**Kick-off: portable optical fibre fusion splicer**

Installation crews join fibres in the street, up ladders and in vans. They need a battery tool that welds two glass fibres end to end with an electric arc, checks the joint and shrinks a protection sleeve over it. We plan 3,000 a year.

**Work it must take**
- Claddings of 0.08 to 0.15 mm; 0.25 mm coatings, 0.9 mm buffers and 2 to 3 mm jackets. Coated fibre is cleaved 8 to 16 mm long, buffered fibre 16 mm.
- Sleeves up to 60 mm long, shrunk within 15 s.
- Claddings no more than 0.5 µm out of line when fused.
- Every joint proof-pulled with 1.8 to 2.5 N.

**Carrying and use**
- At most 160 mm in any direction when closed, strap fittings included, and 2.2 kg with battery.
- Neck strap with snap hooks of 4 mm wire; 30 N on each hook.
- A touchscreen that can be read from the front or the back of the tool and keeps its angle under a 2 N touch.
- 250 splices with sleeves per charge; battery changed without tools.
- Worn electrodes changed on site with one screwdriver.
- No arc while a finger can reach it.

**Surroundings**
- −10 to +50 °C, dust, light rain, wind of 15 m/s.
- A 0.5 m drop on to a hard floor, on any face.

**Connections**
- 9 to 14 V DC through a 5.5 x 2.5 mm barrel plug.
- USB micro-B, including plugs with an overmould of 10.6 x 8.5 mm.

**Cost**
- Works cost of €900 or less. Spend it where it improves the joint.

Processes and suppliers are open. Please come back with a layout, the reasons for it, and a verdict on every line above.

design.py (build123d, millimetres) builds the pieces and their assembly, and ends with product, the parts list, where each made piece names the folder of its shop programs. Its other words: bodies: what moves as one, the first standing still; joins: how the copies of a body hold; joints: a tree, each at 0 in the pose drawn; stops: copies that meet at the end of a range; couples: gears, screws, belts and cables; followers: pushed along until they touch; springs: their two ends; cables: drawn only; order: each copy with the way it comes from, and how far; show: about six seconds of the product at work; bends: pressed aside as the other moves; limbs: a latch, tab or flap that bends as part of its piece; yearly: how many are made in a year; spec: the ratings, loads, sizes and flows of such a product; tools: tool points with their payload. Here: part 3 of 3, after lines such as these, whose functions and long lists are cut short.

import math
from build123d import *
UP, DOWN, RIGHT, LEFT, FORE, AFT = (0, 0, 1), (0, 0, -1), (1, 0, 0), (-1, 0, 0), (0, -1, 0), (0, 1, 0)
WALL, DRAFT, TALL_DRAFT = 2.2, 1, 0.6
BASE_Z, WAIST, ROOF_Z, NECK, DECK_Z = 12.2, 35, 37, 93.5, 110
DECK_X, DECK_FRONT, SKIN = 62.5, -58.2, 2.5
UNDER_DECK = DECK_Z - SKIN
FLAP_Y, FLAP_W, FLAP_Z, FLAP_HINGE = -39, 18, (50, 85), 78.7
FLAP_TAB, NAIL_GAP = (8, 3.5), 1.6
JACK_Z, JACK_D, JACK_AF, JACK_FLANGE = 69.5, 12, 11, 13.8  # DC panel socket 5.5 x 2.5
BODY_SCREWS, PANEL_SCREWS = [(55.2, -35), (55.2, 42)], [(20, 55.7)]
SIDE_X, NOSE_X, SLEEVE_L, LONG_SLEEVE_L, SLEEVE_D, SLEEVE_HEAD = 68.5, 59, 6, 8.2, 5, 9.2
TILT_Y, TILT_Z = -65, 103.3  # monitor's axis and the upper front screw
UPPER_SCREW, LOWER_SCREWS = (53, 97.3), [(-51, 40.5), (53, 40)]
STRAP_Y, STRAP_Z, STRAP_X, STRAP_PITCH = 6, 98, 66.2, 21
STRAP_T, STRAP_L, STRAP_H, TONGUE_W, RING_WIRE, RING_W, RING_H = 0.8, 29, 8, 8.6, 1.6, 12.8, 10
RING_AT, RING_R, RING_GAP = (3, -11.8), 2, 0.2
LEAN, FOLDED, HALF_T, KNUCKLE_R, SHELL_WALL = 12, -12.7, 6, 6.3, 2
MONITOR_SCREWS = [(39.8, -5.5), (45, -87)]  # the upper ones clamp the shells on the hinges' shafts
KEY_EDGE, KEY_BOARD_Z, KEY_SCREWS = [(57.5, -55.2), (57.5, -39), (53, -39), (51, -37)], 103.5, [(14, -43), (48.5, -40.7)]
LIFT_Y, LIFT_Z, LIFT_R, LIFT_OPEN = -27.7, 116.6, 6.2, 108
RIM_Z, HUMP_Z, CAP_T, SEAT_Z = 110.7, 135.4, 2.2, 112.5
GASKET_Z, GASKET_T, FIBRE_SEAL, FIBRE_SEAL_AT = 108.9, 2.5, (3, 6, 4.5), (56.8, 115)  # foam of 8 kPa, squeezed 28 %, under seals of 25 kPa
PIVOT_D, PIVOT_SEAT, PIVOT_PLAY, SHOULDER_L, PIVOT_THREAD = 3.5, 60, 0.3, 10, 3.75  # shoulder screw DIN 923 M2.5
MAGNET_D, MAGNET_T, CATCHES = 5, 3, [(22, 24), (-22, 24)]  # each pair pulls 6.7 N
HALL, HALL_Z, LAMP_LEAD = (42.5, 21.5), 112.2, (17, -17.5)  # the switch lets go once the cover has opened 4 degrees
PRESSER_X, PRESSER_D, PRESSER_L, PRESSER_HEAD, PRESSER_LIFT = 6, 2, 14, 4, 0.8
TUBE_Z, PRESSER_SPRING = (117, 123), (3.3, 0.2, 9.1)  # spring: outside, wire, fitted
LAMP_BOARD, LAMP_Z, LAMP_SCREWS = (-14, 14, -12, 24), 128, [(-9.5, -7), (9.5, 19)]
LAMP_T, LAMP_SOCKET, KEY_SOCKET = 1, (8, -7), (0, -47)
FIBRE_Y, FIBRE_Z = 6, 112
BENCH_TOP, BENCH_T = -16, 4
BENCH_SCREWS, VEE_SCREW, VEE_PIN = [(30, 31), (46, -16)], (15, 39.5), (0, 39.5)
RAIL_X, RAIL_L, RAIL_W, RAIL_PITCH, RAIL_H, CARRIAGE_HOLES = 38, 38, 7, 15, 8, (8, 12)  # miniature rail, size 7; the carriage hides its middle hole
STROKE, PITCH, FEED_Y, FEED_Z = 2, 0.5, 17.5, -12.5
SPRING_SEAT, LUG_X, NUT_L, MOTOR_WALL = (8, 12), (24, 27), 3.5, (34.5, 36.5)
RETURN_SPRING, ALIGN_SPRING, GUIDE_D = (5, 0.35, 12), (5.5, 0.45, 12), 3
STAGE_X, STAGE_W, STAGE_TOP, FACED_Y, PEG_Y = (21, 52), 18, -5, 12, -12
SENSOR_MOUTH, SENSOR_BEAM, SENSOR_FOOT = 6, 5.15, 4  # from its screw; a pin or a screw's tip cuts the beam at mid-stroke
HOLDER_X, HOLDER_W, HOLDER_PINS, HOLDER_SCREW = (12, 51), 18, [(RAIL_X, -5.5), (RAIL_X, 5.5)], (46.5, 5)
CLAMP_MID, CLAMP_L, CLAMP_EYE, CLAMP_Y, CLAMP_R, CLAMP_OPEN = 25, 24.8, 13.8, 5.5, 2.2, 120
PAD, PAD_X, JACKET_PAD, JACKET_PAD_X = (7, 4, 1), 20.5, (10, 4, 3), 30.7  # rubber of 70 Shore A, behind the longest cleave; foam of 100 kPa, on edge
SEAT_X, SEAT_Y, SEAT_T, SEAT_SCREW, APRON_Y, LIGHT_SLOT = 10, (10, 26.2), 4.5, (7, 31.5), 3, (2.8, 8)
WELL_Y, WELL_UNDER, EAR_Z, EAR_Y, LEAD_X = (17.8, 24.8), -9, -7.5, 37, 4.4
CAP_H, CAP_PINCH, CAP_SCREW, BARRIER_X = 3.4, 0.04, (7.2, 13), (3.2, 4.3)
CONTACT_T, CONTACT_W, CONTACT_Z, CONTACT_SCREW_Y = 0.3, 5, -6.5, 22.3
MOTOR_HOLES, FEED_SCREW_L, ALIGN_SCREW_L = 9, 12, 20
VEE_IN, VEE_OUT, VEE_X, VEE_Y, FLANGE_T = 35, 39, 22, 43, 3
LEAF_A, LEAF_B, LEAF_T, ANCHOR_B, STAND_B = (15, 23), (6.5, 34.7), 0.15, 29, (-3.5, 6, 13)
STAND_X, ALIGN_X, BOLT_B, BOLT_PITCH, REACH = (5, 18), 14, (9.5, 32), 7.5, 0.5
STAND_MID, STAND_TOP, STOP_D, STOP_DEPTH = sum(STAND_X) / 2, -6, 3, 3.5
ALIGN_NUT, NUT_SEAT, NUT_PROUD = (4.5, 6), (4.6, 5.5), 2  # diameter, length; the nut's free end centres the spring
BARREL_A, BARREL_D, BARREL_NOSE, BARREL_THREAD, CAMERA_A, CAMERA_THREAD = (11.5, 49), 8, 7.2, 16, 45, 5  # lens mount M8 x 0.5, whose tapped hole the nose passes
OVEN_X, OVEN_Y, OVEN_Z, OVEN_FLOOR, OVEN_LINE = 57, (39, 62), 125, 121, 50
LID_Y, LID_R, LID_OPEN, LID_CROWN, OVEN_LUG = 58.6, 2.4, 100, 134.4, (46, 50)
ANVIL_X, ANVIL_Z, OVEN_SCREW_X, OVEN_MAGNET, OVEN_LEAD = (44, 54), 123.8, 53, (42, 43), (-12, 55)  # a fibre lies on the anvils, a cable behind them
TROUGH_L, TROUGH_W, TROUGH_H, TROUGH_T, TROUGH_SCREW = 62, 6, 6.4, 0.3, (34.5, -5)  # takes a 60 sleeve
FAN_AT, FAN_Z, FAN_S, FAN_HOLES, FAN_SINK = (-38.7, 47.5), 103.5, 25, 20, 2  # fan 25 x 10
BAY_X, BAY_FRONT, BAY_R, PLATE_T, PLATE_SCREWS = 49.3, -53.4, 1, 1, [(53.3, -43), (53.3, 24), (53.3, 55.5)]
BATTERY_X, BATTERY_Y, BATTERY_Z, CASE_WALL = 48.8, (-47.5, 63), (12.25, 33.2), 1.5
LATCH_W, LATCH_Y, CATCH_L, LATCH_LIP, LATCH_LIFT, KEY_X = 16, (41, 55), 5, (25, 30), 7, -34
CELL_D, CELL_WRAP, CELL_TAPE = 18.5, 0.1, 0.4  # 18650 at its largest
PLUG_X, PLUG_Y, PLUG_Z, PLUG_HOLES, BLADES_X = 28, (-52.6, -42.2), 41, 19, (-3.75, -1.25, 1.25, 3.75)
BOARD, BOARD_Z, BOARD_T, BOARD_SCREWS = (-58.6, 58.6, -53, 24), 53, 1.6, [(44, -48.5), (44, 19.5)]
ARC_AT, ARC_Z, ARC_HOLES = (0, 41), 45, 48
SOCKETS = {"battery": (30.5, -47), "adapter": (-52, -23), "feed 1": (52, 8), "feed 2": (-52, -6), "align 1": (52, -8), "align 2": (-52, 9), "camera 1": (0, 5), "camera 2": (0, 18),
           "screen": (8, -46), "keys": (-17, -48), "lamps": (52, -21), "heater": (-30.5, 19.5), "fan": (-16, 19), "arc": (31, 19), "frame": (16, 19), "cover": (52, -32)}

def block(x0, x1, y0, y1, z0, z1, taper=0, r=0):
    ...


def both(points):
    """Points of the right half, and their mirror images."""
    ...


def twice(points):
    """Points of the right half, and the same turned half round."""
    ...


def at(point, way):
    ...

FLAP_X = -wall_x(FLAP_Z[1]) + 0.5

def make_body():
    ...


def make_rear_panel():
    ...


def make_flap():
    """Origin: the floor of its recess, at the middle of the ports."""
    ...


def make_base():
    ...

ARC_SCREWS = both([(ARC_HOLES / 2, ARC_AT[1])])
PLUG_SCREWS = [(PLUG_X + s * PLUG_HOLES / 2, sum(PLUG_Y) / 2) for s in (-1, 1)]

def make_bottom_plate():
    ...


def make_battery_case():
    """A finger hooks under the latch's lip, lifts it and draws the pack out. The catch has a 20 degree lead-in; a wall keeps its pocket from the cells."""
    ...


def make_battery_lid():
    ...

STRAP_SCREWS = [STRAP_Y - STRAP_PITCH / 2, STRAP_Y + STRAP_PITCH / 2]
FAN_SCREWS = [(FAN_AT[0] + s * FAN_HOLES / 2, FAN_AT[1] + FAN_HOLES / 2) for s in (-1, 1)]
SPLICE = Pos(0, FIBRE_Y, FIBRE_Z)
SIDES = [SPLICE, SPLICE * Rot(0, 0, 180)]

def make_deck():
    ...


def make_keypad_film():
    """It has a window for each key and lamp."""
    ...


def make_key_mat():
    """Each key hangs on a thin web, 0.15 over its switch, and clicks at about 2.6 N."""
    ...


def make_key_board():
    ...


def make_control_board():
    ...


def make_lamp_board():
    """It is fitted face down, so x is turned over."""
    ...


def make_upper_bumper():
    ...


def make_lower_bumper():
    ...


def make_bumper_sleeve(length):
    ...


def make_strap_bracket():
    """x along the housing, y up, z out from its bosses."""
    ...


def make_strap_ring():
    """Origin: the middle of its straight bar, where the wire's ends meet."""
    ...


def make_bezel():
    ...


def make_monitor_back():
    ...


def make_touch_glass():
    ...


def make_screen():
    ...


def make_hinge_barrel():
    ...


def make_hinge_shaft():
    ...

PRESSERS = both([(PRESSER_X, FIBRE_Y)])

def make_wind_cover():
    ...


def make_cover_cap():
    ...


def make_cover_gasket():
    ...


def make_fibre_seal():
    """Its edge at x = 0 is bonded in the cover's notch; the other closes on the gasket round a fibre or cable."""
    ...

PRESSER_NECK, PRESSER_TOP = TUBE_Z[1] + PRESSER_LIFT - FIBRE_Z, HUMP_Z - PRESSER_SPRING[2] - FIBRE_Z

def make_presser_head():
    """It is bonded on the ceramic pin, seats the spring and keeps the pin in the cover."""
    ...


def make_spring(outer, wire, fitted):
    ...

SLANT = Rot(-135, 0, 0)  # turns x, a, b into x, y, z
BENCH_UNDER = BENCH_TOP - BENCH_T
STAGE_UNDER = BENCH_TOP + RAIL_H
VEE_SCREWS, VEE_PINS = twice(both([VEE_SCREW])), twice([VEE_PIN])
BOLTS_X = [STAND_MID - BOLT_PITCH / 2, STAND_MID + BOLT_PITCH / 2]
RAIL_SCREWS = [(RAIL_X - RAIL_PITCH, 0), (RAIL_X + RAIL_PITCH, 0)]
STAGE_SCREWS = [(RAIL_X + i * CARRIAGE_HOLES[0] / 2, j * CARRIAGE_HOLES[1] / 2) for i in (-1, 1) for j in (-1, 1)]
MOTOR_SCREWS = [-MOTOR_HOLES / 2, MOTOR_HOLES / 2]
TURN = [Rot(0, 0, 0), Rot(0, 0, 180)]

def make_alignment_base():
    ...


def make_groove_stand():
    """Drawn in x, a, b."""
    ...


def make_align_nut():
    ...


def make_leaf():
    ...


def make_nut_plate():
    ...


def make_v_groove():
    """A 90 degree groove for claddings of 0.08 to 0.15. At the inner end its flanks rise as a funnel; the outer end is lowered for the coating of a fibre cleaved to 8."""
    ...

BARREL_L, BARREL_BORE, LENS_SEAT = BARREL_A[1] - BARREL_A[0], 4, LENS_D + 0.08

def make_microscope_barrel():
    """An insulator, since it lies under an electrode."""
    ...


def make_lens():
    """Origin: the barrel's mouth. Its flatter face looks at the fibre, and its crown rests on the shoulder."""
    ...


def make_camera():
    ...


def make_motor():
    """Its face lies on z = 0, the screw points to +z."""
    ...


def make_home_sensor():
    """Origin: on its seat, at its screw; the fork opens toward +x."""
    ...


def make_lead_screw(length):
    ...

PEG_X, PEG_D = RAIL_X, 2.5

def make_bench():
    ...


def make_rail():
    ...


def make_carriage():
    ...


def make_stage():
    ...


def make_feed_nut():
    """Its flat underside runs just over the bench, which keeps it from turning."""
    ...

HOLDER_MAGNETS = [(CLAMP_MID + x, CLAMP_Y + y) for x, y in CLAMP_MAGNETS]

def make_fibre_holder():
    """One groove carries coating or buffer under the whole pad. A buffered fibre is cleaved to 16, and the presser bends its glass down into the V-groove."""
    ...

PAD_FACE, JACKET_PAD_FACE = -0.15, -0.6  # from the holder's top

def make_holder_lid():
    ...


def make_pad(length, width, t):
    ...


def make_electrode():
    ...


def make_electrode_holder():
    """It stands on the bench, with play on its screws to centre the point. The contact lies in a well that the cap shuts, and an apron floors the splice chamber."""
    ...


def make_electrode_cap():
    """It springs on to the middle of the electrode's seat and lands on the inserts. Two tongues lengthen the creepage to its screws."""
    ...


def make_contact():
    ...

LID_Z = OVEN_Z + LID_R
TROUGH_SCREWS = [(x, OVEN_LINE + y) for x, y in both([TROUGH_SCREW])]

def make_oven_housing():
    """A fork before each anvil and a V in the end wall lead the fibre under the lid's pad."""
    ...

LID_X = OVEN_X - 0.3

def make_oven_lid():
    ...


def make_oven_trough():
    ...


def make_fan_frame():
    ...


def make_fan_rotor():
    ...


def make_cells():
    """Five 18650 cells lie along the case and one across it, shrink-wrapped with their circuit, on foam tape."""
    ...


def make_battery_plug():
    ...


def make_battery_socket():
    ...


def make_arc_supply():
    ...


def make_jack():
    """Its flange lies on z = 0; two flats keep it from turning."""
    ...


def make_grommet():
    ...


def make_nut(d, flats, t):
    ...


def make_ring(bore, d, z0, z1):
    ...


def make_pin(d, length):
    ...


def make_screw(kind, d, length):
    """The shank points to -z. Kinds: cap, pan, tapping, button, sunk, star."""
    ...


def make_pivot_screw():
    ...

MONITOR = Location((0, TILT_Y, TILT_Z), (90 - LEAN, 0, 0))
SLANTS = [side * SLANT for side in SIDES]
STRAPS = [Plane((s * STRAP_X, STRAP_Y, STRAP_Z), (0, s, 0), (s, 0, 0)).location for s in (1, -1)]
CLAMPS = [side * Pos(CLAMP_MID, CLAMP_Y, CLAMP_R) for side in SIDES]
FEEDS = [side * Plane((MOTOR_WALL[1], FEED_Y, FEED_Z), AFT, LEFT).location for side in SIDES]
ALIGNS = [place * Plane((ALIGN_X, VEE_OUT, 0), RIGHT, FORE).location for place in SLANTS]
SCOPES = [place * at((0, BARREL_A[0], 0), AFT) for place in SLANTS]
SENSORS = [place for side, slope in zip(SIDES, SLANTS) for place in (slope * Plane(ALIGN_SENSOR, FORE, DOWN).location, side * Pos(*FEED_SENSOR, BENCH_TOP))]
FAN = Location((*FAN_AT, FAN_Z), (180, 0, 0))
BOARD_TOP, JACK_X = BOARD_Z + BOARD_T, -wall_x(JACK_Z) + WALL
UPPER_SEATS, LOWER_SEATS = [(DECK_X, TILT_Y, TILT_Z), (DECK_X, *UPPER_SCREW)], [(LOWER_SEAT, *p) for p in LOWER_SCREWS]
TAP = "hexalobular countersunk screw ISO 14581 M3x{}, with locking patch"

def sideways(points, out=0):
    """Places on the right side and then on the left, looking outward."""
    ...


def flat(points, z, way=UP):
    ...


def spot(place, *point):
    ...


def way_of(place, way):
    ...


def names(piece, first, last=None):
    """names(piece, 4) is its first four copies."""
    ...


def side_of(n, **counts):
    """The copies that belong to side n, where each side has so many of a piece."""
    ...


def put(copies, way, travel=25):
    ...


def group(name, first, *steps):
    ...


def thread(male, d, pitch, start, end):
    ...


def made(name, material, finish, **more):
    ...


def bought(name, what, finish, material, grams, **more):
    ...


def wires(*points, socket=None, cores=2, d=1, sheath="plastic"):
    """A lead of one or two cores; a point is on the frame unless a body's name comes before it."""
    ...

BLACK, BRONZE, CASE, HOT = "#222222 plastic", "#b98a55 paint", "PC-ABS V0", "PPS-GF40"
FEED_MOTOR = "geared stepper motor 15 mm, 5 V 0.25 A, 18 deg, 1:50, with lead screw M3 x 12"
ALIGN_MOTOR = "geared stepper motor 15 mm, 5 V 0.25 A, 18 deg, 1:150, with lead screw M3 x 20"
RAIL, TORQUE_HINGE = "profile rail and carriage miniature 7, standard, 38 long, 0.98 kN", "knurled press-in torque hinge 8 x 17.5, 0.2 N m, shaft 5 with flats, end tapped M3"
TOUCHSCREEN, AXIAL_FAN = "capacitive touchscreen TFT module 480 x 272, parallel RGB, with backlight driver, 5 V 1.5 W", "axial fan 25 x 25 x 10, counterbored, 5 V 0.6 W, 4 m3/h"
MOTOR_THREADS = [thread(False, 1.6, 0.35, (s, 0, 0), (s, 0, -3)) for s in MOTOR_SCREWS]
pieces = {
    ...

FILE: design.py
    **made("Bench", "aluminium A380", "aluminium"), **made("Alignment base", "aluminium 6063-T6", "black anodised aluminium", threads=[
        *(thread(False, 2.5, 0.45, (*p, BENCH_UNDER), (*p, BENCH_UNDER - FLANGE_T)) for p in VEE_SCREWS), *(thread(False, BARREL_D, 0.5, spot(t * SLANT, 0, VEE_OUT, 0), spot(t * SLANT, 0, VEE_IN, 0)) for t in TURN)]),
    **made("Groove stand", "aluminium 6063-T6", "black anodised aluminium"), **made("Leaf spring", "stainless spring steel 301", "stainless steel", flexible=True),
    **made("Nut plate", "stainless steel 304", "stainless steel"),
    **made("Microscope barrel", HOT, BLACK, threads=[thread(True, BARREL_D, 0.5, (0, 0, BARREL_L), (0, 0, BARREL_L - BARREL_THREAD))]),
    **made("Stage", "aluminium A380", "aluminium"), **made("Feed nut", "brass C360", "brass"), **made("Fibre holder", "zinc", "nickel"), **made("Holder lid", "zinc", "nickel"),
    **made("Pad", "rubber EPDM", "black rubber"), **made("Jacket pad", "foam", "black foam"),
    **made("Electrode holder", HOT, "#5a4632 plastic"), **made("Electrode cap", HOT, "#5a4632 plastic"), **made("Electrode contact", "phosphor bronze", "bronze", flexible=True),

    **made("Oven housing", HOT, BLACK), **made("Oven lid", HOT, BLACK), **made("Oven trough", "aluminium 5052-H32", "aluminium"),
    **bought("Touch glass", TOUCHSCREEN, "clear", "glass", 22), **bought("Screen", TOUCHSCREEN, "#dfe6ff plastic", "glass", 55),
    **bought("Hinge barrel", TORQUE_HINGE, "zinc steel", "steel", 4, threads=[thread(False, 3, 0.5, (DECK_X, 0, 0), (DECK_X - 5.5, 0, 0))]), **bought("Hinge shaft", TORQUE_HINGE, "zinc steel", "steel", 2.5),
    **bought("Feed motor", FEED_MOTOR, "zinc steel", "steel", 14, threads=MOTOR_THREADS), **bought("Align motor", ALIGN_MOTOR, "zinc steel", "steel", 14, threads=MOTOR_THREADS),
    **bought("Feed lead screw", FEED_MOTOR, "stainless steel", "stainless steel", 0.9, threads=[thread(True, 3, PITCH, (0, 0, 2), (0, 0, FEED_SCREW_L))]),
    **bought("Align lead screw", ALIGN_MOTOR, "stainless steel", "stainless steel", 1.2, threads=[thread(True, 3, PITCH, (0, 0, 2), (0, 0, ALIGN_SCREW_L))]),
    **bought("Rail", RAIL, "ground steel", "bearing steel", 8),

    **bought("Carriage", RAIL, "ground steel", "bearing steel", 10, threads=[thread(False, 2, 0.4, (x - RAIL_X, y, RAIL_H), (x - RAIL_X, y, RAIL_H - 2.5)) for x, y in STAGE_SCREWS]),
    **bought("V-groove", "zirconia V-groove block for claddings of 0.08 to 0.15", "#3c64d2 plastic", "ceramic", 0.9), **bought("Electrode", "tungsten splicer electrode 2 x 18 with collar", "steel", "tungsten", 1.2),
    **bought("Presser", "zirconia pin 2 x 14, ends lapped", "white plastic", "ceramic", 0.26),
    **bought("Lens", "achromatic doublet 5 x 4, f 10 mm", "clear", "glass", 0.3), **bought("Home sensor", "slotted photo-interrupter with leads, slot 3.2, 3.3 V 0.03 W, lug for M2", "black plastic", "PC", 0.4),
    **bought("Camera", "CMOS camera module, round, 12 across, 8-bit parallel video, 3.3 V 0.2 W, mount M8 x 0.5", "black plastic", "plastic", 1.5, threads=[thread(False, BARREL_D, 0.5, (0, 0, 0), (0, 0, CAMERA_THREAD))]),
    **bought("Lock ring", "knurled lens lock ring M8 x 0.5", "black anodised aluminium", "aluminium", 0.3, threads=[thread(False, BARREL_D, 0.5, (0, 0, 0), (0, 0, 2))]),
    **bought("Heater", "alumina strip heater 58 x 5 x 0.5, 9 V 22 W, good to 14 V pulsed, with thermistor and thermal fuse", "white plastic", "ceramic", 0.55),
    **bought("Fan frame", AXIAL_FAN, "black plastic", "PBT", 4.6), **bought("Fan rotor", AXIAL_FAN, "dark grey plastic", "PBT", 3.2),
    **bought("Cell pack", "lithium-ion pack 3S2P of 18650 cells, 10.8 V 6.8 Ah, with protection, 1.5 A charger and thermistor", "blue plastic", "cells", 290),
    **bought("Battery plug", "battery blade connector, 4 pins at 2.5, male, 7 A", "black plastic", "PBT", 2), **bought("Battery socket", "battery blade connector, 4 pins at 2.5, female, 7 A", "black plastic", "PBT", 2),
    **bought("Arc supply", "potted high-voltage arc module, 12 V 12 W, strikes at 7 kV about a grounded centre tap, regulates 5 to 20 mA, with set-point input and current monitor", "black plastic", "epoxy", 32),
    **bought("Oven magnet", "samarium-cobalt disc magnet 5 x 3, good to 250 C", "nickel", "samarium-cobalt", 0.5),
    **bought("Stand stop pin", "hardened dowel pin 3 m6 x 28, steel, ISO 8734", "ground steel", "hardened steel", 1.5),
    **bought("DC socket", "DC panel socket for a barrel plug 5.5 x 2.5, neck M12 x 1, 24 V 10 A", "black plastic", "pa6, glass-filled", 2.6, threads=[thread(True, JACK_D, 1, (0, 0, -14), (0, 0, 0))]),
    **bought("Socket nut", "panel nut M12 x 1, 14 across flats", "nickel", "brass", 2.1, threads=[thread(False, JACK_D, 1, (0, 0, 0), (0, 0, 4.3))]),
    **bought("Grommet", "rubber grommet for a 5 mm hole, 5 x 3, 1.5 mm panel", "black rubber", "rubber", 0.2, flexible=True),
    **bought("Oven lid pin", "half-length grooved pin ISO 8745 1.5 x 14", "stainless steel", "stainless steel", 0.2),
    **bought("Hall switch", "potted Hall switch 4 x 1.8, 3.3 V 0.01 W, on at 30 mT, off at 20 mT", "black plastic", "epoxy", 0.1),
    **bought("Pivot screw", "slotted shoulder screw DIN 923 M2.5, shoulder 3.5 x 10, with locking patch", "stainless steel", "stainless steel", 1.1, threads=[thread(True, 2.5, 0.45, (0, 0, -SHOULDER_L), (0, 0, -SHOULDER_L - PIVOT_THREAD))]),
    **bought("Upper bumper screw", TAP.format(10), "stainless steel", "stainless steel", 0.6, threads=[thread(True, 3, 0.5, (0, 0, -1.5), (0, 0, -10))]),
    **bought("Lower bumper screw", TAP.format(12), "stainless steel", "stainless steel", 0.7, threads=[thread(True, 3, 0.5, (0, 0, -1.5), (0, 0, -12))]),
    "Strap screw": {"bought": "ISO7380 M3x6", "finish": "stainless steel", "material": "stainless steel"},
    **{name: {"bought": size} for name, size in {
        "Deck insert": "INSERT M3x4", "Base insert": "INSERT M3x4", "Seat insert": "INSERT M2x4",
        "Cover insert": "INSERT M2.5x4", "Body screw": "TAPPING 2.9x9.5", "Bench screw": "TAPPING 2.9x13", "Board screw": "TAPPING 2.9x9.5", "Plate screw": "TAPPING 2.9x9.5",
        "Arc supply screw": "TAPPING 2.9x9.5", "Monitor screw": "TAPPING 2.2x6.5", "Key board screw": "TAPPING 2.2x6.5", "Lamp screw": "TAPPING 2.2x6.5", "Contact screw": "TAPPING 2.2x4.5",
        "Plug screw": "TAPPING 2.2x6.5", "Oven screw": "TAPPING 2.2x9.5", "Trough screw": "TAPPING 2.2x6.5", "Fan screw": "TAPPING 2.2x13", "Flange screw": "ISO4762 M2.5x8", "Feed motor screw": "ISO4762 M1.6x4",
        "Align motor screw": "ISO4762 M1.6x6", "Leaf screw": "ISO4762 M2x12", "Rail screw": "ISO4762 M2x6", "Stage screw": "ISO10642 M2x5", "Holder screw": "ISO10642 M2x8", "Cap screw": "ISO7045 M2x8",
        "Seat screw": "ISO4762 M2x12", "Flange pin": "ISO2338 2x6", "Spring guide": "ISO2338 3x16",
        "Sensor screw": "ISO4762 M2x8", "Stage stop pin": "ISO2338 2.5x14", "Holder pin": "ISO2338 2.5x6", "Holder lid pin": "ISO2338 2x20",
        "Cover magnet": "MAGNET 5x3", "Deck magnet": "MAGNET 5x3", "Holder magnet": "MAGNET 5x3", "Holder lid magnet": "MAGNET 5x3", "Hall magnet": "MAGNET 3x2"}.items()}}

bodies = {"frame": ["Deck-1"],
          "monitor": ["Bezel-1", "Monitor back-1", "Touch glass-1", "Screen-1", *names("Monitor screw", 4), *names("Hinge shaft", 2)],
          "cover": ["Wind cover-1", "Cover cap-1", "Lamp board-1", *names("Lamp screw", 2), *names("Cover magnet", 2), "Hall magnet-1", *names("Fibre seal", 2), *names("Cover insert", 2), *names("Pivot screw", 2), *names("Presser spring", 2)],
          "oven lid": ["Oven lid-1", *names("Oven lid pin", 2), "Oven magnet-2", "Pad-3", "Pad-4"], "rotor": ["Fan rotor-1"],
          "battery": ["Battery case-1", "Battery lid-1", "Cell pack-1", "Battery socket-1"]}
# Magnets hold cover and lids shut; open, each leans past upright on its stop. The lids of holders and oven land on their pads just short of the stops at 0
joints = [{"name": "tilt", "type": "hinge", "on": "frame", "moves": "monitor", "at": [0, TILT_Y, TILT_Z], "axis": LEFT, "range": [FOLDED, 170], "holds_by": ["Hinge shaft-1", "Hinge barrel-1"]},
          {"name": "lift", "type": "hinge", "on": "frame", "moves": "cover", "at": [0, LIFT_Y, LIFT_Z], "axis": RIGHT, "range": [0, LIFT_OPEN], "holds_by": ["Cover magnet-1", "Deck magnet-1"]},
          {"name": "oven", "type": "hinge", "on": "frame", "moves": "oven lid", "at": [0, LID_Y, LID_Z], "axis": LEFT, "range": [0, LID_OPEN], "holds_by": ["Oven magnet-2", "Oven magnet-1"]},
          {"name": "fan", "type": "hinge", "on": "frame", "moves": "rotor", "at": [*FAN_AT, FAN_Z], "axis": UP},
          {"name": "swap", "type": "slide", "on": "frame", "moves": "battery", "at": [0, 0, BATTERY_Z[0]], "axis": AFT, "range": [0, 115], "comes_out": True, "after": {"latch": LATCH_LIFT}}]
stops = [{"joint": "tilt", "at": FOLDED, "between": ["Monitor back-1", "Base-1"]}, {"joint": "tilt", "at": 170, "between": ["Bezel-1", "Deck-1"]},
         *({"joint": "lift", "at": end, "between": ["Wind cover-1", "Deck-1"]} for end in (0, LIFT_OPEN)), *({"joint": "oven", "at": end, "between": ["Oven lid-1", "Oven housing-1"]} for end in (0, LID_OPEN)),
         {"joint": "swap", "at": 0, "between": ["Battery case-1", "Base-1"]}]
# "glue" is adhesive backing on film and foam, foam tape under the cells, and on the heaters a heat-conducting silicone good to 260 C
joins = [["Cover cap-1", "Wind cover-1", "glue"], ["Cover gasket-1", "Deck-1", "glue"], ["Keypad film-1", "Deck-1", "glue"], ["Touch glass-1", "Bezel-1", "glue"], ["Hall switch-1", "Deck-1", "glue"],
         ["Battery lid-1", "Battery case-1", "weld"], ["Cell pack-1", "Battery case-1", "glue"], ["Battery socket-1", "Battery lid-1", "glue"], ["Port flap-1", "Body-1", "snap"],
         ["Oven magnet-1", "Oven housing-1", "glue"], ["Oven magnet-2", "Oven lid-1", "glue"], ["Hall magnet-1", "Wind cover-1", "glue"], ["Grommet-1", "Deck-1", "snap"],
         *([copy, host, how] for piece, count, host, how in (("Cover magnet", 2, "Wind cover-1", "glue"), ("Fibre seal", 2, "Wind cover-1", "glue"), ("Deck magnet", 2, "Deck-1", "glue"), ("Heater", 2, "Oven trough-1", "glue"),
           ("Deck insert", 6, "Deck-1", "press"), ("Flange pin", 2, "Alignment base-1", "press"), ("Spring guide", 2, "Bench-1", "press"), ("Base insert", 4, "Base-1", "press"), ("Cover insert", 2, "Wind cover-1", "press"), ("Hinge barrel", 2, "Deck-1", "press"),
           ("Oven lid pin", 2, "Oven lid-1", "press"), ("Stand stop pin", 2, "Alignment base-1", "press")) for copy in names(piece, count))]
couples, followers, springs, slant_steps, feed_steps, bench_steps, electrode_steps, holder_steps, outside_steps = ([] for _ in range(9))

for n, side, slope, strap, hand in zip((1, 2), SIDES, SLANTS, STRAPS, ("Right", "Left")):
    out, inward, down_a, up_a = way_of(side, RIGHT), way_of(side, LEFT), way_of(slope, AFT), way_of(slope, FORE)
    stand, stage, holder, lid, nut = f"Groove stand-{n}", f"Stage-{n}", f"Fibre holder-{n}", f"Holder lid-{n}", f"Feed nut-{n}"
    bodies |= {f"feed screw {n}": [f"Feed lead screw-{n}"], f"nut {n}": [nut], f"align screw {n}": [f"Align lead screw-{n}"], f"presser {n}": side_of(n, Presser=1, Presser_head=1), f"ring {n}": [f"Strap ring-{n}"],
               f"stage {n}": side_of(n, Stage=1, Carriage=1, Stage_screw=4, Stage_stop_pin=1, Holder_pin=2, Fibre_holder=1, Holder_screw=1, Holder_lid_pin=1, Holder_magnet=2),
               f"clamp {n}": [lid, *side_of(n, Pad=1, Jacket_pad=1, Holder_lid_magnet=2)],
               f"stand {n}": [stand, f"V-groove-{n}", f"Align nut-{n}", f"Nut plate-{2 * n - 1}", *names("Leaf screw", 4 * n - 3, 4 * n - 2)]}
    feed_at, align_at = spot(side, LUG_X[1], FEED_Y, FEED_Z), spot(slope, ALIGN_X, LEAF_A[1], 0)
    joints += [{"name": f"feed {n}", "type": "hinge", "on": "frame", "moves": f"feed screw {n}", "at": feed_at, "axis": out, "range": [-STROKE / PITCH * 360, STROKE / PITCH * 360]},
               {"name": f"nut {n}", "type": "slide", "on": "frame", "moves": f"nut {n}", "at": feed_at, "axis": inward, "range": [-STROKE, STROKE]},
               {"name": f"stage {n}", "type": "slide", "on": "frame", "moves": f"stage {n}", "at": spot(side, RAIL_X, 0, STAGE_UNDER), "axis": inward, "range": [-STROKE, STROKE]},
               {"name": f"clamp {n}", "type": "hinge", "on": f"stage {n}", "moves": f"clamp {n}", "at": spot(side, CLAMP_MID, CLAMP_Y, CLAMP_R), "axis": inward, "range": [0, CLAMP_OPEN], "after": {"lift": LIFT_OPEN},
                "holds_by": [f"Holder lid magnet-{2 * n}", f"Holder magnet-{2 * n}"]},
               {"name": f"align {n}", "type": "hinge", "on": "frame", "moves": f"align screw {n}", "at": align_at, "axis": down_a, "range": [-REACH / PITCH * 360, REACH / PITCH * 360]},
               {"name": f"stand {n}", "type": "slide", "on": "frame", "moves": f"stand {n}", "at": align_at, "axis": up_a, "range": [-REACH, REACH]},
               {"name": f"presser {n}", "type": "slide", "on": "cover", "moves": f"presser {n}", "at": spot(side, PRESSER_X, 0, 0), "axis": UP, "range": [-PRESSER_LIFT, 0.5]},
               {"name": f"ring {n}", "type": "hinge", "on": "frame", "moves": f"ring {n}", "at": spot(strap, 0, RING_AT[1], RING_AT[0]), "axis": AFT, "slack": True}]
    couples += [{"follows": f"nut {n}", "drive": f"feed {n}", "ratio": PITCH / 360, "between": [nut, f"Feed lead screw-{n}"]},
                {"follows": f"stand {n}", "drive": f"align {n}", "ratio": PITCH / 360, "between": [f"Align nut-{n}", f"Align lead screw-{n}"]}]
    followers += [{"joint": f"stage {n}", "between": [stage, nut], "toward": -1}, {"joint": f"presser {n}", "between": [f"Presser-{n}", f"V-groove-{n}"], "toward": -1}]
    stops += [*({"joint": f"stage {n}", "at": end, "between": [copy, "Bench-1"]} for end, copy in ((-STROKE, f"Stage stop pin-{n}"), (STROKE, stage))),
              *({"joint": f"stand {n}", "at": s * REACH, "between": [stand, f"Stand stop pin-{n}"]} for s in (-1, 1)),
              *({"joint": f"clamp {n}", "at": end, "between": [lid, holder]} for end in (0, CLAMP_OPEN)), {"joint": f"presser {n}", "at": -PRESSER_LIFT, "between": [f"Presser head-{n}", "Wind cover-1"]}]
    springs += [{"copy": f"Return spring-{n}", "from": ["frame", spot(side, SPRING_SEAT[1], FEED_Y, FEED_Z)], "to": [f"stage {n}", spot(side, LUG_X[0], FEED_Y, FEED_Z)]},
                {"copy": f"Align spring-{n}", "from": ["frame", spot(slope, ALIGN_X, VEE_IN, 0)], "to": [f"stand {n}", align_at]},
                {"copy": f"Presser spring-{n}", "from": ["cover", spot(side, PRESSER_X, 0, HUMP_Z - FIBRE_Z)], "to": [f"presser {n}", spot(side, PRESSER_X, 0, PRESSER_TOP)]}]
    joins += [[f"Align nut-{n}", stand, "glue"], [f"Presser head-{n}", f"Presser-{n}", "glue"], [f"Jacket pad-{n}", lid, "glue"], *([insert, f"Electrode holder-{n}", "press"] for insert in side_of(n, Seat_insert=2)),
              [f"V-groove-{n}", stand, "glue"], [f"Lens-{n}", f"Microscope barrel-{n}", "glue"], [f"Pad-{n}", lid, "glue"], [f"Pad-{n + 2}", "Oven lid-1", "glue"], *([magnet, holder, "glue"] for magnet in side_of(n, Holder_magnet=2)),
              *([magnet, lid, "glue"] for magnet in side_of(n, Holder_lid_magnet=2)), [f"Holder lid pin-{n}", holder, "press"], *([pin, stage, "press"] for pin in side_of(n, Holder_pin=2, Stage_stop_pin=1))]
    slant_steps += [put(f"Home sensor-{2 * n - 1}", way_of(slope, DOWN)), put(f"Sensor screw-{2 * n - 1}", way_of(slope, DOWN)), put(side_of(n, Align_motor=1, Align_lead_screw=1), down_a), put(side_of(n, Align_motor_screw=2), up_a), put(f"Align spring-{n}", up_a),
                    group(f"stand {n}", stand, put(f"Align nut-{n}", down_a)), put(f"@stand {n}", up_a),
                    put(side_of(n, Leaf_spring=2), out), put(side_of(n, Nut_plate=2), out), put(side_of(n, Leaf_screw=4), up_a, 14), put(f"Stand stop pin-{n}", way_of(slope, UP), 30),
                    group(f"microscope {n}", f"Microscope barrel-{n}", put(f"Lens-{n}", up_a)), put(f"@microscope {n}", down_a, 35), *(put(ring, down_a) for ring in side_of(n, Lock_ring=2)), put(f"Camera-{n}", down_a)]
    feed_steps += [put(f"Return spring-{n}", UP), put(f"Spring guide-{n}", out, 35), put(nut, UP), put(side_of(n, Feed_motor=1, Feed_lead_screw=1), out, 30), put(side_of(n, Feed_motor_screw=2), inward, 5)]
    bench_steps += [put(side_of(n, Rail=1, Carriage=1), UP), put(side_of(n, Rail_screw=2), UP), put(f"Home sensor-{2 * n}", UP), put(f"Sensor screw-{2 * n}", UP),
                    group(f"stage {n}", stage, put(side_of(n, Holder_pin=2), UP), put(f"Stage stop pin-{n}", DOWN)), put(f"@stage {n}", UP), put(side_of(n, Stage_screw=4), UP)]
    electrode_steps += [group(f"electrode holder {n}", f"Electrode holder-{n}", put(side_of(n, Seat_insert=2, Electrode_contact=1), UP), put(f"Contact screw-{n}", UP)),
                        put(f"@electrode holder {n}", UP), put(side_of(n, Seat_screw=2), UP)]
    holder_steps += [group(f"holder lid {n}", lid, put(side_of(n, Pad=1, Jacket_pad=1, Holder_lid_magnet=2), DOWN)),
                     group(f"holder {n}", holder, put(side_of(n, Holder_magnet=2), UP), put(f"@holder lid {n}", UP), put(f"Holder lid pin-{n}", inward)), put(f"@holder {n}", UP), put(f"Holder screw-{n}", UP)]
    outside_steps += [put([f"{hand} upper bumper-1", f"{hand} lower bumper-1"], out), put(side_of(n, Bumper_sleeve=2, Long_sleeve=2), out), put(side_of(n, Upper_bumper_screw=2, Lower_bumper_screw=2), out),
                      put(f"Strap bracket-{n}", out), put(side_of(n, Strap_screw=2), out), {"put": [f"Strap ring-{n}"], "in_place": "opened"}]

FACING, BACKING = way_of(MONITOR, UP), way_of(MONITOR, DOWN)
order = [{"put": ["Deck-1"]}, put(names("Deck insert", 3), RIGHT), put(names("Deck insert", 4, 6), LEFT), put([*names("Deck magnet", 2), "Hall switch-1", "Keypad film-1", "Cover gasket-1", "Grommet-1"], UP),
         put("Key mat-1", DOWN), put("Key board-1", DOWN), put(names("Key board screw", 4), DOWN),
         group("trough", "Oven trough-1", put("Heater-1", FORE), put("Heater-2", AFT)), group("oven lid", "Oven lid-1", put(["Oven magnet-2", "Pad-3", "Pad-4"], DOWN)),
         group("oven", "Oven housing-1", put(["@trough", "Oven magnet-1"], UP), put(names("Trough screw", 2), UP), put("@oven lid", UP), put("Oven lid pin-1", RIGHT), put("Oven lid pin-2", LEFT)),
         put("@oven", UP), put(names("Oven screw", 2), DOWN), put(["Fan frame-1", "Fan rotor-1"], DOWN), put(names("Fan screw", 2), DOWN),
         group("bench", "Bench-1", *feed_steps, *bench_steps),
         # A gauge on the pins of both stages holds a straight wire on the fibre's line: both V-grooves are bonded against it, and the electrode holders are centred on it
         group("splicing unit", "Alignment base-1", put(names("Flange pin", 2), UP), *slant_steps, put("@bench", UP), put(names("Flange screw", 4), UP), put(names("V-groove", 2), UP), *electrode_steps),
         put("@splicing unit", DOWN), put(names("Bench screw", 4), DOWN),
         put(names("Electrode", 2), UP), put(names("Electrode cap", 2), UP), put(names("Cap screw", 4), UP), *holder_steps,
         *(group(f"presser {n}", f"Presser-{n}", put(f"Presser head-{n}", UP)) for n in (1, 2)),
         group("cover", "Wind cover-1", put("Cover insert-1", RIGHT), put("Cover insert-2", LEFT), put([*names("Cover magnet", 2), "Hall magnet-1", *names("Fibre seal", 2), "Lamp board-1"], DOWN), put(names("Lamp screw", 2), DOWN),
               put(["@presser 1", "@presser 2"], UP), put(names("Presser spring", 2), UP), put("Cover cap-1", UP)), put("@cover", UP), put("Pivot screw-1", RIGHT), put("Pivot screw-2", LEFT),
         group("monitor", "Bezel-1", put(["Touch glass-1", "Screen-1"], FACING), put("Monitor back-1", BACKING), put(names("Monitor screw", 4), BACKING)), put("@monitor", FORE, 40),
         put(["Hinge barrel-1", "Hinge shaft-1"], RIGHT, 30), put(["Hinge barrel-2", "Hinge shaft-2"], LEFT, 30),
         put("Body-1", DOWN, 85), put([*names("Body screw", 2), *names("Body screw", 5, 6)], DOWN, 12), put("DC socket-1", LEFT), put("Socket nut-1", RIGHT), put("Port flap-1", LEFT),
         group("base", "Base-1", put(names("Base insert", 2), RIGHT), put(names("Base insert", 3, 4), LEFT), put("Battery plug-1", UP), put(names("Plug screw", 2), UP),
               put(["Control board-1", "Arc supply-1"], UP), put([*names("Board screw", 4), *names("Arc supply screw", 2)], UP)),
         # The leads are plugged in with the base lying beside; once it is on, their slack is drawn to the open back and tied
         put("@base", DOWN, 40), put("Rear panel-1", AFT, 35), put(names("Body screw", 3, 4), DOWN, 90), put("Bottom plate-1", DOWN), put(names("Plate screw", 6), DOWN), *outside_steps,
         group("battery", "Battery case-1", put(["Cell pack-1", "Battery socket-1"], UP), put("Battery lid-1", UP)), put("@battery", AFT, 115)]

ARC_TOP = ARC_Z + 16
HIGH_LEAD = [(3, 47, -17), (0, 42, -13), (1.5, 28, -13), (LEAD_X, 23.5, -12.5), (LEAD_X, CONTACT_SCREW_Y, WELL_UNDER), (LEAD_X, CONTACT_SCREW_Y, CONTACT_Z + 1), (2, CONTACT_SCREW_Y, CONTACT_Z)]
CAMERA_LEADS = [[spot(scope, 0, 0, CAMERA_A + out - BARREL_A[0]) for out in (9, 13)] for scope in SCOPES]
cables = [*wires((PLUG_X, -50.5, PLUG_Z + 1.5), (PLUG_X, -54.3, BOARD_Z - 3), (PLUG_X, -54.3, BOARD_TOP + 6), socket="battery", d=1.8),
          *wires(("battery", PLUG_X, BATTERY_Y[0] + 8.5, 28), ("battery", PLUG_X, BATTERY_Y[0] + CASE_WALL + 0.3 + CELL_D, 28), d=1.8),
          *wires((FLAP_X + 17.5, FLAP_Y, JACK_Z), (FLAP_X + 19, FLAP_Y + 6, JACK_Z + 2), socket="adapter", d=1.8),
          *(w for n in (1, 2) for w in wires(spot(SENSORS[2 * n - 2], 0, -3.2, 2), spot(SLANTS[n - 1], VEE_X + 3, BOLT_B[1], 12), socket=f"align {n}", d=0.8)),
          *(w for n in (1, 2) for w in wires(spot(SENSORS[2 * n - 1], -1, -3.2, 2), *(spot(SIDES[n - 1], 31, -25, z) for z in (BENCH_TOP, BENCH_UNDER - 12)), socket=f"feed {n}", d=0.8)),
          *(w for n in (1, 2) for w in wires(spot(FEEDS[n - 1], 0, 0, -15)[:2] + [FIBRE_Z + FEED_Z - 7.5], spot(FEEDS[n - 1], 0, 0, -15)[:2] + [82], socket=f"feed {n}")),
          *(w for n in (1, 2) for w in wires(spot(ALIGNS[n - 1], 7.5, 0, -15), spot(ALIGNS[n - 1], 17, 0, -15), socket=f"align {n}")),
          *wires(*CAMERA_LEADS[0], (0, -30, BOARD_TOP + 7), (0, -8, BOARD_TOP + 3.5), (0, 2, BOARD_TOP + 3.2), (*SOCKETS["camera 1"], BOARD_TOP)),  # it passes under the alignment base
          *wires(*CAMERA_LEADS[1], socket="camera 2"),

          *wires(("monitor", *spot(MONITOR, 20, -35, 0.5)), ("monitor", *spot(MONITOR, 20, -20, -1.5)), ("monitor", *spot(MONITOR, 20, -2, 0)), (14, TILT_Y, TILT_Z), (8, TILT_Y + 3, TILT_Z - 4), (8, -56, NECK + 2), (12, -51, 85), socket="screen"),
          *wires((*KEY_SOCKET, KEY_BOARD_Z - BOARD_T), (-4, -47, 94), socket="keys"),
          *wires(("cover", *LAMP_SOCKET, LAMP_Z - LAMP_T), ("cover", 9, -10, 121), ("cover", 14, -16, 120), (*LAMP_LEAD, DECK_Z + 3), (*LAMP_LEAD, UNDER_DECK - 2), (30, -19, 101), (36, -20, 90), socket="lamps"),
          *wires((*HALL, HALL_Z - 2), (*HALL, UNDER_DECK - 1), (HALL[0], 33, 103), (44, 33, 85), (48, -20, 75), socket="cover", d=0.8),
          *(w for s in (1, -1) for w in wires((OVEN_LEAD[0], OVEN_LINE + s * (TROUGH_W / 2 + 0.7), OVEN_FLOOR + 1.2), (OVEN_LEAD[0], OVEN_LINE + s * 3.5, OVEN_FLOOR - 4),
                                                                           (OVEN_LEAD[0], OVEN_LEAD[1] + s / 2, DECK_Z), (OVEN_LEAD[0], OVEN_LEAD[1] + s / 2, 88), (-23, 55, 74), (-30, 34, 70), socket="heater", sheath="PTFE")),
          *wires((FAN_AT[0], FAN_AT[1] - FAN_S / 2, FAN_Z - 1), (FAN_AT[0], FAN_AT[1] - FAN_S / 2 - 3, 88), (-28, 26, 72), socket="fan"),
          *wires((15, ARC_AT[1] - 7, ARC_TOP), (24, ARC_AT[1] - 12, ARC_TOP + 5), socket="arc"),
          *wires(spot(SPLICE, *BENCH_SCREWS[0], BENCH_UNDER - 2.4), (29, 33, 78), (24, 24, 68), socket="frame", cores=1),  # bonds the bench to ground
          *wires((14, ARC_AT[1] + 6, ARC_TOP), (12, 55, 80), *(spot(SIDES[0], *p) for p in HIGH_LEAD), cores=1, d=2, sheath="silicone"),
          *wires((-16, ARC_AT[1] - 6, ARC_TOP), (-30, 25, 70), (-30, -25, 75), (-12, -43, 84), *(spot(SIDES[1], *p) for p in HIGH_LEAD), cores=1, d=2, sheath="silicone")]

product = {
    "name": "Optical fibre fusion splicer", "yearly": 3000, "pieces": pieces, "bodies": bodies, "joins": joins, "joints": joints, "stops": stops, "couples": couples, "followers": followers,
    "bends": [[leaf, f"Groove stand-{n}"] for n in (1, 2) for leaf in side_of(n, Leaf_spring=2)], "springs": springs, "cables": cables, "order": order,
    "limbs": [{"name": "latch", "of": "Battery case-1", "box": [[-LATCH_W / 2 - 0.5, LATCH_Y[0], BASE_Z - 2], [LATCH_W / 2 + 0.5, BATTERY_Y[1] + 0.5, LATCH_LIP[1] + 0.5]], "at": [0, LATCH_Y[0], BASE_Z + 0.8], "axis": RIGHT, "range": [0, LATCH_LIFT]},
              {"name": "flap", "of": "Port flap-1", "box": [[-4, -FLAP_W, FLAP_Z[0] - FLAP_TAB[1] - 1], [2, FLAP_W, FLAP_HINGE]], "at": [FLAP_X - 2.4, FLAP_Y, FLAP_HINGE], "axis": AFT, "range": [0, 110]}],
    "show": [{"move": {"tilt": 35, "lift": LIFT_OPEN}, "seconds": 1.2}, {"move": {"clamp 1": CLAMP_OPEN, "clamp 2": CLAMP_OPEN}, "seconds": 0.6}, {"move": {"clamp 1": 0, "clamp 2": 0}, "seconds": 0.6},
             {"move": {"feed 1": 1080, "feed 2": 1080, "align 1": 120, "align 2": -120}, "seconds": 0.8}, {"move": {"lift": 0}, "seconds": 0.9}, {"light": True, "seconds": 0.6},
             {"move": {"lift": LIFT_OPEN, "oven": LID_OPEN}, "seconds": 1}, {"move": {"oven": 0, "fan": 1440}, "seconds": 0.8}],
    "spec": {"size": [137, 136.5, 136.8], "grams": 1920, "volts": 10.8, "watts": 60, "hot": {"Heater-1": 200, "Heater-2": 200},
             "mates": [["DC socket-1", "DC barrel 5.5 x 2.5"], ["Control board-1", "USB micro-B"], ["Fan frame-1", "holes 20"]], "swap": {"pull": AFT, "grip": "Battery case-1", "release": "latch", "tools": False},
             "work": [{"drive": "feed 1", "by": "motor", "out": "stage 1", "travel": 2 * STROKE, "newtons": 2.3, "rated": 30}, {"drive": "align 1", "by": "motor", "out": "stand 1", "travel": 2 * REACH, "newtons": 6.7, "rated": 60}],
             "loads": [{"on": bracket, "newtons": 30, "way": UP} for bracket in names("Strap bracket", 2)]}}

if __name__ == "__main__":
    upper, lower, magnet = make_upper_bumper(), make_lower_bumper(), make_pin(MAGNET_D, MAGNET_T)
    motor, insert = make_motor(), make_ring(3, 4, -4, 0)
    case_screw, small_screw = make_screw("tapping", 2.9, 9.5), make_screw("tapping", 2.2, 6.5)
    here, hinges = Location(), [MONITOR, MONITOR * Rot(0, 0, 180)]

    def each(places, piece):
        return [place * piece for place in places]

    def within(outer, inner):
        return [a * b for a in outer for b in inner]

    assembly = Compound(children=[
        here * make_deck(),  # Deck-1
        here * make_body(),  # Body-1
        here * make_rear_panel(),  # Rear panel-1
        here * make_base(),  # Base-1
        Pos(0, 0, BASE_Z - PLATE_T) * make_bottom_plate(),  # Bottom plate-1
        *each(flat(both(PLATE_SCREWS), BASE_Z - PLATE_T, DOWN), case_screw),  # Plate screw
        *each(flat(both(BODY_SCREWS + PANEL_SCREWS), NECK - WALL, DOWN), case_screw),  # Body screw
        here * upper,  # Right upper bumper-1
        here * upper.mirror(Plane.YZ),  # Left upper bumper-1
        here * lower,  # Right lower bumper-1
        here * lower.mirror(Plane.YZ),  # Left lower bumper-1
        *each(sideways(UPPER_SEATS), make_bumper_sleeve(SLEEVE_L)),  # Bumper sleeve
        *each(sideways(LOWER_SEATS), make_bumper_sleeve(LONG_SLEEVE_L)),  # Long sleeve
        *each(sideways(UPPER_SEATS, SLEEVE_L), make_screw("star", 3, 10)),  # Upper bumper screw
        *each(sideways(LOWER_SEATS, LONG_SLEEVE_L), make_screw("star", 3, 12)),  # Lower bumper screw
        *each(sideways([(DECK_X - 0.1, *UPPER_SCREW), *((STRAP_X, y, STRAP_Z) for y in STRAP_SCREWS)]), insert),  # Deck insert
        *each(sideways(LOWER_SEATS), insert),  # Base insert
        *each(STRAPS, make_strap_bracket()),  # Strap bracket
        *each(within(STRAPS, flat(both([(STRAP_PITCH / 2, 0)]), STRAP_T)), make_screw("button", 3, 6)),  # Strap screw
        *each(within(STRAPS, [Pos(0, RING_AT[1], RING_AT[0])]), make_strap_ring()),  # Strap ring
        Pos(FLAP_X, FLAP_Y) * make_flap(),  # Port flap-1
        Plane((FLAP_X, FLAP_Y, JACK_Z), FORE, LEFT).location * make_jack(),  # DC socket-1
        at((JACK_X + 0.05, FLAP_Y, JACK_Z), RIGHT) * make_nut(JACK_D, 14, 4.3),  # Socket nut-1
        MONITOR * make_bezel(),  # Bezel-1
        MONITOR * make_monitor_back(),  # Monitor back-1
        MONITOR * make_touch_glass(),  # Touch glass-1
        MONITOR * make_screen(),  # Screen-1
        *each(within([MONITOR], flat(both(MONITOR_SCREWS), -3.5, DOWN)), small_screw),  # Monitor screw
        *each(within([Pos(0, TILT_Y, TILT_Z)], TURN), make_hinge_barrel()),  # Hinge barrel
        *each(hinges, make_hinge_shaft()),  # Hinge shaft
        Pos(0, 0, DECK_Z) * make_keypad_film(),  # Keypad film-1
        here * make_key_mat(),  # Key mat-1
        Pos(0, 0, KEY_BOARD_Z - BOARD_T) * make_key_board(),  # Key board-1
        *each(flat(both(KEY_SCREWS), KEY_BOARD_Z - BOARD_T, DOWN), small_screw),  # Key board screw
        here * make_wind_cover(),  # Wind cover-1
        here * make_cover_cap(),  # Cover cap-1
        Pos(0, 0, GASKET_Z) * make_cover_gasket(),  # Cover gasket-1
        *each(within(SIDES, [Plane((FIBRE_SEAL_AT[0], 0, FIBRE_SEAL_AT[1] - FIBRE_Z), DOWN, RIGHT).location]), make_fibre_seal()),  # Fibre seal
        Pos(*LAMP_LEAD, DECK_Z) * make_grommet(),  # Grommet-1
        *each(sideways([(PIVOT_SEAT + PIVOT_PLAY, LIFT_Y, LIFT_Z)], -SHOULDER_L), make_ring(2.5, PIVOT_D, -4, 0)),  # Cover insert
        *each(sideways([(PIVOT_SEAT + PIVOT_PLAY, LIFT_Y, LIFT_Z)]), make_pivot_screw()),  # Pivot screw
        *each(flat(CATCHES, SEAT_Z), magnet),  # Cover magnet
        *each(flat(CATCHES, SEAT_Z, DOWN), magnet),  # Deck magnet
        Pos(*HALL, SEAT_Z) * make_pin(3, 2),  # Hall magnet-1
        Pos(*HALL, HALL_Z - 2) * make_pin(4, 1.8),  # Hall switch-1
        Location((0, 0, LAMP_Z), (0, 180, 0)) * make_lamp_board(),  # Lamp board-1
        *each(flat(LAMP_SCREWS, LAMP_Z - LAMP_T, DOWN), small_screw),  # Lamp screw
        *each(flat(PRESSERS, FIBRE_Z), make_pin(PRESSER_D, PRESSER_L)),  # Presser
        *each(flat(PRESSERS, FIBRE_Z), make_presser_head()),  # Presser head
        *each(flat(PRESSERS, FIBRE_Z + PRESSER_TOP), make_spring(*PRESSER_SPRING)),  # Presser spring
        SPLICE * make_bench(),  # Bench-1
        *each(within([SPLICE], flat(twice(BENCH_SCREWS), BENCH_UNDER, DOWN)), make_screw("tapping", 2.9, 13)),  # Bench screw
        SPLICE * make_alignment_base(),  # Alignment base-1
        *each(within([SPLICE], flat(VEE_SCREWS, BENCH_TOP)), make_screw("cap", 2.5, 8)),  # Flange screw
        *each(within([SPLICE], flat(VEE_PINS, BENCH_UNDER - FLANGE_T)), make_pin(2, 6)),  # Flange pin
        *each(SLANTS, make_groove_stand()),  # Groove stand
        *each(within(SLANTS, [at((ALIGN_X, LEAF_A[1] + NUT_PROUD, 0), FORE)]), make_align_nut()),  # Align nut
        *each(within(SLANTS, [at((ALIGN_X, VEE_IN, 0), FORE)]), make_spring(*ALIGN_SPRING)),  # Align spring
        *each(SIDES, make_v_groove()),  # V-groove
        *each(within(SLANTS, [Location((0, a, 0), (90, 0, 0)) for a in (LEAF_A[0], LEAF_A[1] + LEAF_T)]), make_leaf()),  # Leaf spring
        *each(within(SLANTS, [Location((STAND_MID, LEAF_A[1] + LEAF_T, b), (-90, 0, 0)) for b in BOLT_B]), make_nut_plate()),  # Nut plate
        *each(within(SLANTS, [at((x, LEAF_A[0] - LEAF_T, b), FORE) for b in BOLT_B for x in BOLTS_X]), make_screw("cap", 2, 12)),  # Leaf screw
        *each(within(SLANTS, [at((STAND_MID, sum(LEAF_A) / 2, VEE_OUT), DOWN)]), make_pin(STOP_D, 28)),  # Stand stop pin
        *each(SENSORS, make_home_sensor()),  # Home sensor
        *each(within(SENSORS, [Pos(0, 0, SENSOR_FOOT)]), make_screw("cap", 2, 8)),  # Sensor screw
        *each(ALIGNS, motor),  # Align motor
        *each(ALIGNS, make_lead_screw(ALIGN_SCREW_L)),  # Align lead screw
        *each(within(ALIGNS, [Pos(s, 0, VEE_OUT - VEE_IN) for s in MOTOR_SCREWS]), make_screw("cap", 1.6, 6)),  # Align motor screw
        *each(SCOPES, make_microscope_barrel()),  # Microscope barrel
        *each(SCOPES, make_lens()),  # Lens

        *each(within(SCOPES, [Pos(0, 0, a - BARREL_A[0]) for a in (VEE_OUT, CAMERA_A - 2)]), make_ring(BARREL_D, 11, 0, 2)),  # Lock ring
        *each(within(SCOPES, [Pos(0, 0, CAMERA_A - BARREL_A[0])]), make_camera()),  # Camera
        *each(FEEDS, motor),  # Feed motor
        *each(FEEDS, make_lead_screw(FEED_SCREW_L)),  # Feed lead screw
        *each(within(FEEDS, [Pos(s, 0, MOTOR_WALL[1] - MOTOR_WALL[0] - 0.05) for s in MOTOR_SCREWS]), make_screw("cap", 1.6, 4)),  # Feed motor screw
        *each(within(SIDES, [Pos(LUG_X[1], FEED_Y, FEED_Z)]), make_feed_nut()),  # Feed nut
        *each(within(SIDES, [at((SPRING_SEAT[1], FEED_Y, FEED_Z), RIGHT)]), make_spring(*RETURN_SPRING)),  # Return spring
        *each(within(SIDES, [at((SPRING_SEAT[0], FEED_Y, FEED_Z), RIGHT)]), make_pin(GUIDE_D, 16)),  # Spring guide
        *each(within(SIDES, [Pos(RAIL_X, 0, BENCH_TOP)]), make_rail()),  # Rail
        *each(within(SIDES, [Pos(RAIL_X, 0, BENCH_TOP)]), make_carriage()),  # Carriage
        *each(within(SIDES, flat(RAIL_SCREWS, BENCH_TOP + 2.5)), make_screw("cap", 2, 6)),  # Rail screw
        *each(SIDES, make_stage()),  # Stage
        *each(within(SIDES, flat(STAGE_SCREWS, STAGE_TOP - 0.06)), make_screw("sunk", 2, 5)),  # Stage screw
        *each(within(SIDES, flat([(PEG_X, PEG_Y)], STAGE_TOP, DOWN)), make_pin(PEG_D, 14)),  # Stage stop pin
        *each(within(SIDES, flat(HOLDER_PINS, STAGE_UNDER + 0.2)), make_pin(PEG_D, 6)),  # Holder pin
        *each(SIDES, make_fibre_holder()),  # Fibre holder
        *each(within(SIDES, flat([HOLDER_SCREW], -0.06)), make_screw("sunk", 2, 8)),  # Holder screw
        *each(within(SIDES, flat(HOLDER_MAGNETS, 0, DOWN)), magnet),  # Holder magnet
        *each(CLAMPS, make_holder_lid()),  # Holder lid
        *each(within(CLAMPS, [at((-10, 0, 0), RIGHT)]), make_pin(2, 20)),  # Holder lid pin
        *each(within(SIDES, flat(HOLDER_MAGNETS, 0)), magnet),  # Holder lid magnet
        *each(within(SIDES, [Pos(PAD_X, 0, PAD_FACE)]) + [Pos(x, y, ANVIL_Z + PAD_FACE) for x, y in both([(sum(ANVIL_X) / 2, OVEN_LINE)])], make_pad(*PAD)),  # Pad
        *each(within(SIDES, [Location((JACKET_PAD_X, JACKET_PAD[2] / 2, JACKET_PAD_FACE + JACKET_PAD[1] / 2), (90, 0, 0))]), make_pad(*JACKET_PAD)),  # Jacket pad
        *each(SIDES, make_electrode_holder()),  # Electrode holder
        *each(within(SIDES, flat(both([SEAT_SCREW]), EAR_Z)), make_screw("cap", 2, 12)),  # Seat screw
        *each(within(SIDES, [Rot(-90, 0, 0)]), make_electrode()),  # Electrode
        *each(SIDES, make_electrode_cap()),  # Electrode cap
        *each(within(SIDES, flat(both([CAP_SCREW]), CAP_H)), make_screw("pan", 2, 8)),  # Cap screw
        *each(within(SIDES, flat(both([CAP_SCREW]), 0)), make_ring(2, 3, -4, 0)),  # Seat insert
        *each(SIDES, make_contact()),  # Electrode contact
        *each(within(SIDES, flat([(0, CONTACT_SCREW_Y)], CONTACT_Z)), make_screw("tapping", 2.2, 4.5)),  # Contact screw
        here * make_oven_housing(),  # Oven housing-1
        here * make_oven_lid(),  # Oven lid-1
        *each(sideways([(LID_X - 14, LID_Y, LID_Z)]), make_pin(1.5, 14)),  # Oven lid pin
        *each([Pos(*OVEN_MAGNET, z) for z in (OVEN_Z - MAGNET_T, OVEN_Z)], magnet),  # Oven magnet
        *each(flat(both([(OVEN_SCREW_X, OVEN_LINE)]), UNDER_DECK, DOWN), make_screw("tapping", 2.2, 9.5)),  # Oven screw
        Pos(0, OVEN_LINE, OVEN_FLOOR) * make_oven_trough(),  # Oven trough-1
        *each(flat(TROUGH_SCREWS, OVEN_FLOOR + TROUGH_T), small_screw),  # Trough screw
        *each([Pos(0, OVEN_LINE + s * (TROUGH_W / 2 + TROUGH_T + 0.25), OVEN_FLOOR) for s in (-1, 1)], block(-29, 29, -0.25, 0.25, 1.2, 6.2)),  # Heater
        FAN * make_fan_frame(),  # Fan frame-1
        FAN * make_fan_rotor(),  # Fan rotor-1
        *each(flat(FAN_SCREWS, FAN_Z - 10 + FAN_SINK, DOWN), make_screw("tapping", 2.2, 13)),  # Fan screw
        Pos(0, 0, BOARD_Z) * make_control_board(),  # Control board-1
        *each(flat(both(BOARD_SCREWS), BOARD_TOP), case_screw),  # Board screw
        Pos(*ARC_AT, ARC_Z) * make_arc_supply(),  # Arc supply-1
        *each(flat(ARC_SCREWS, ARC_Z + 1.5), case_screw),  # Arc supply screw
        here * make_battery_plug(),  # Battery plug-1
        *each(flat(PLUG_SCREWS, PLUG_Z + 1.5), small_screw),  # Plug screw
        here * make_battery_case(),  # Battery case-1
        here * make_battery_lid(),  # Battery lid-1
        here * make_battery_socket(),  # Battery socket-1
        Pos(0, 0, BATTERY_Z[0] + CASE_WALL) * make_cells(),  # Cell pack-1
    ])
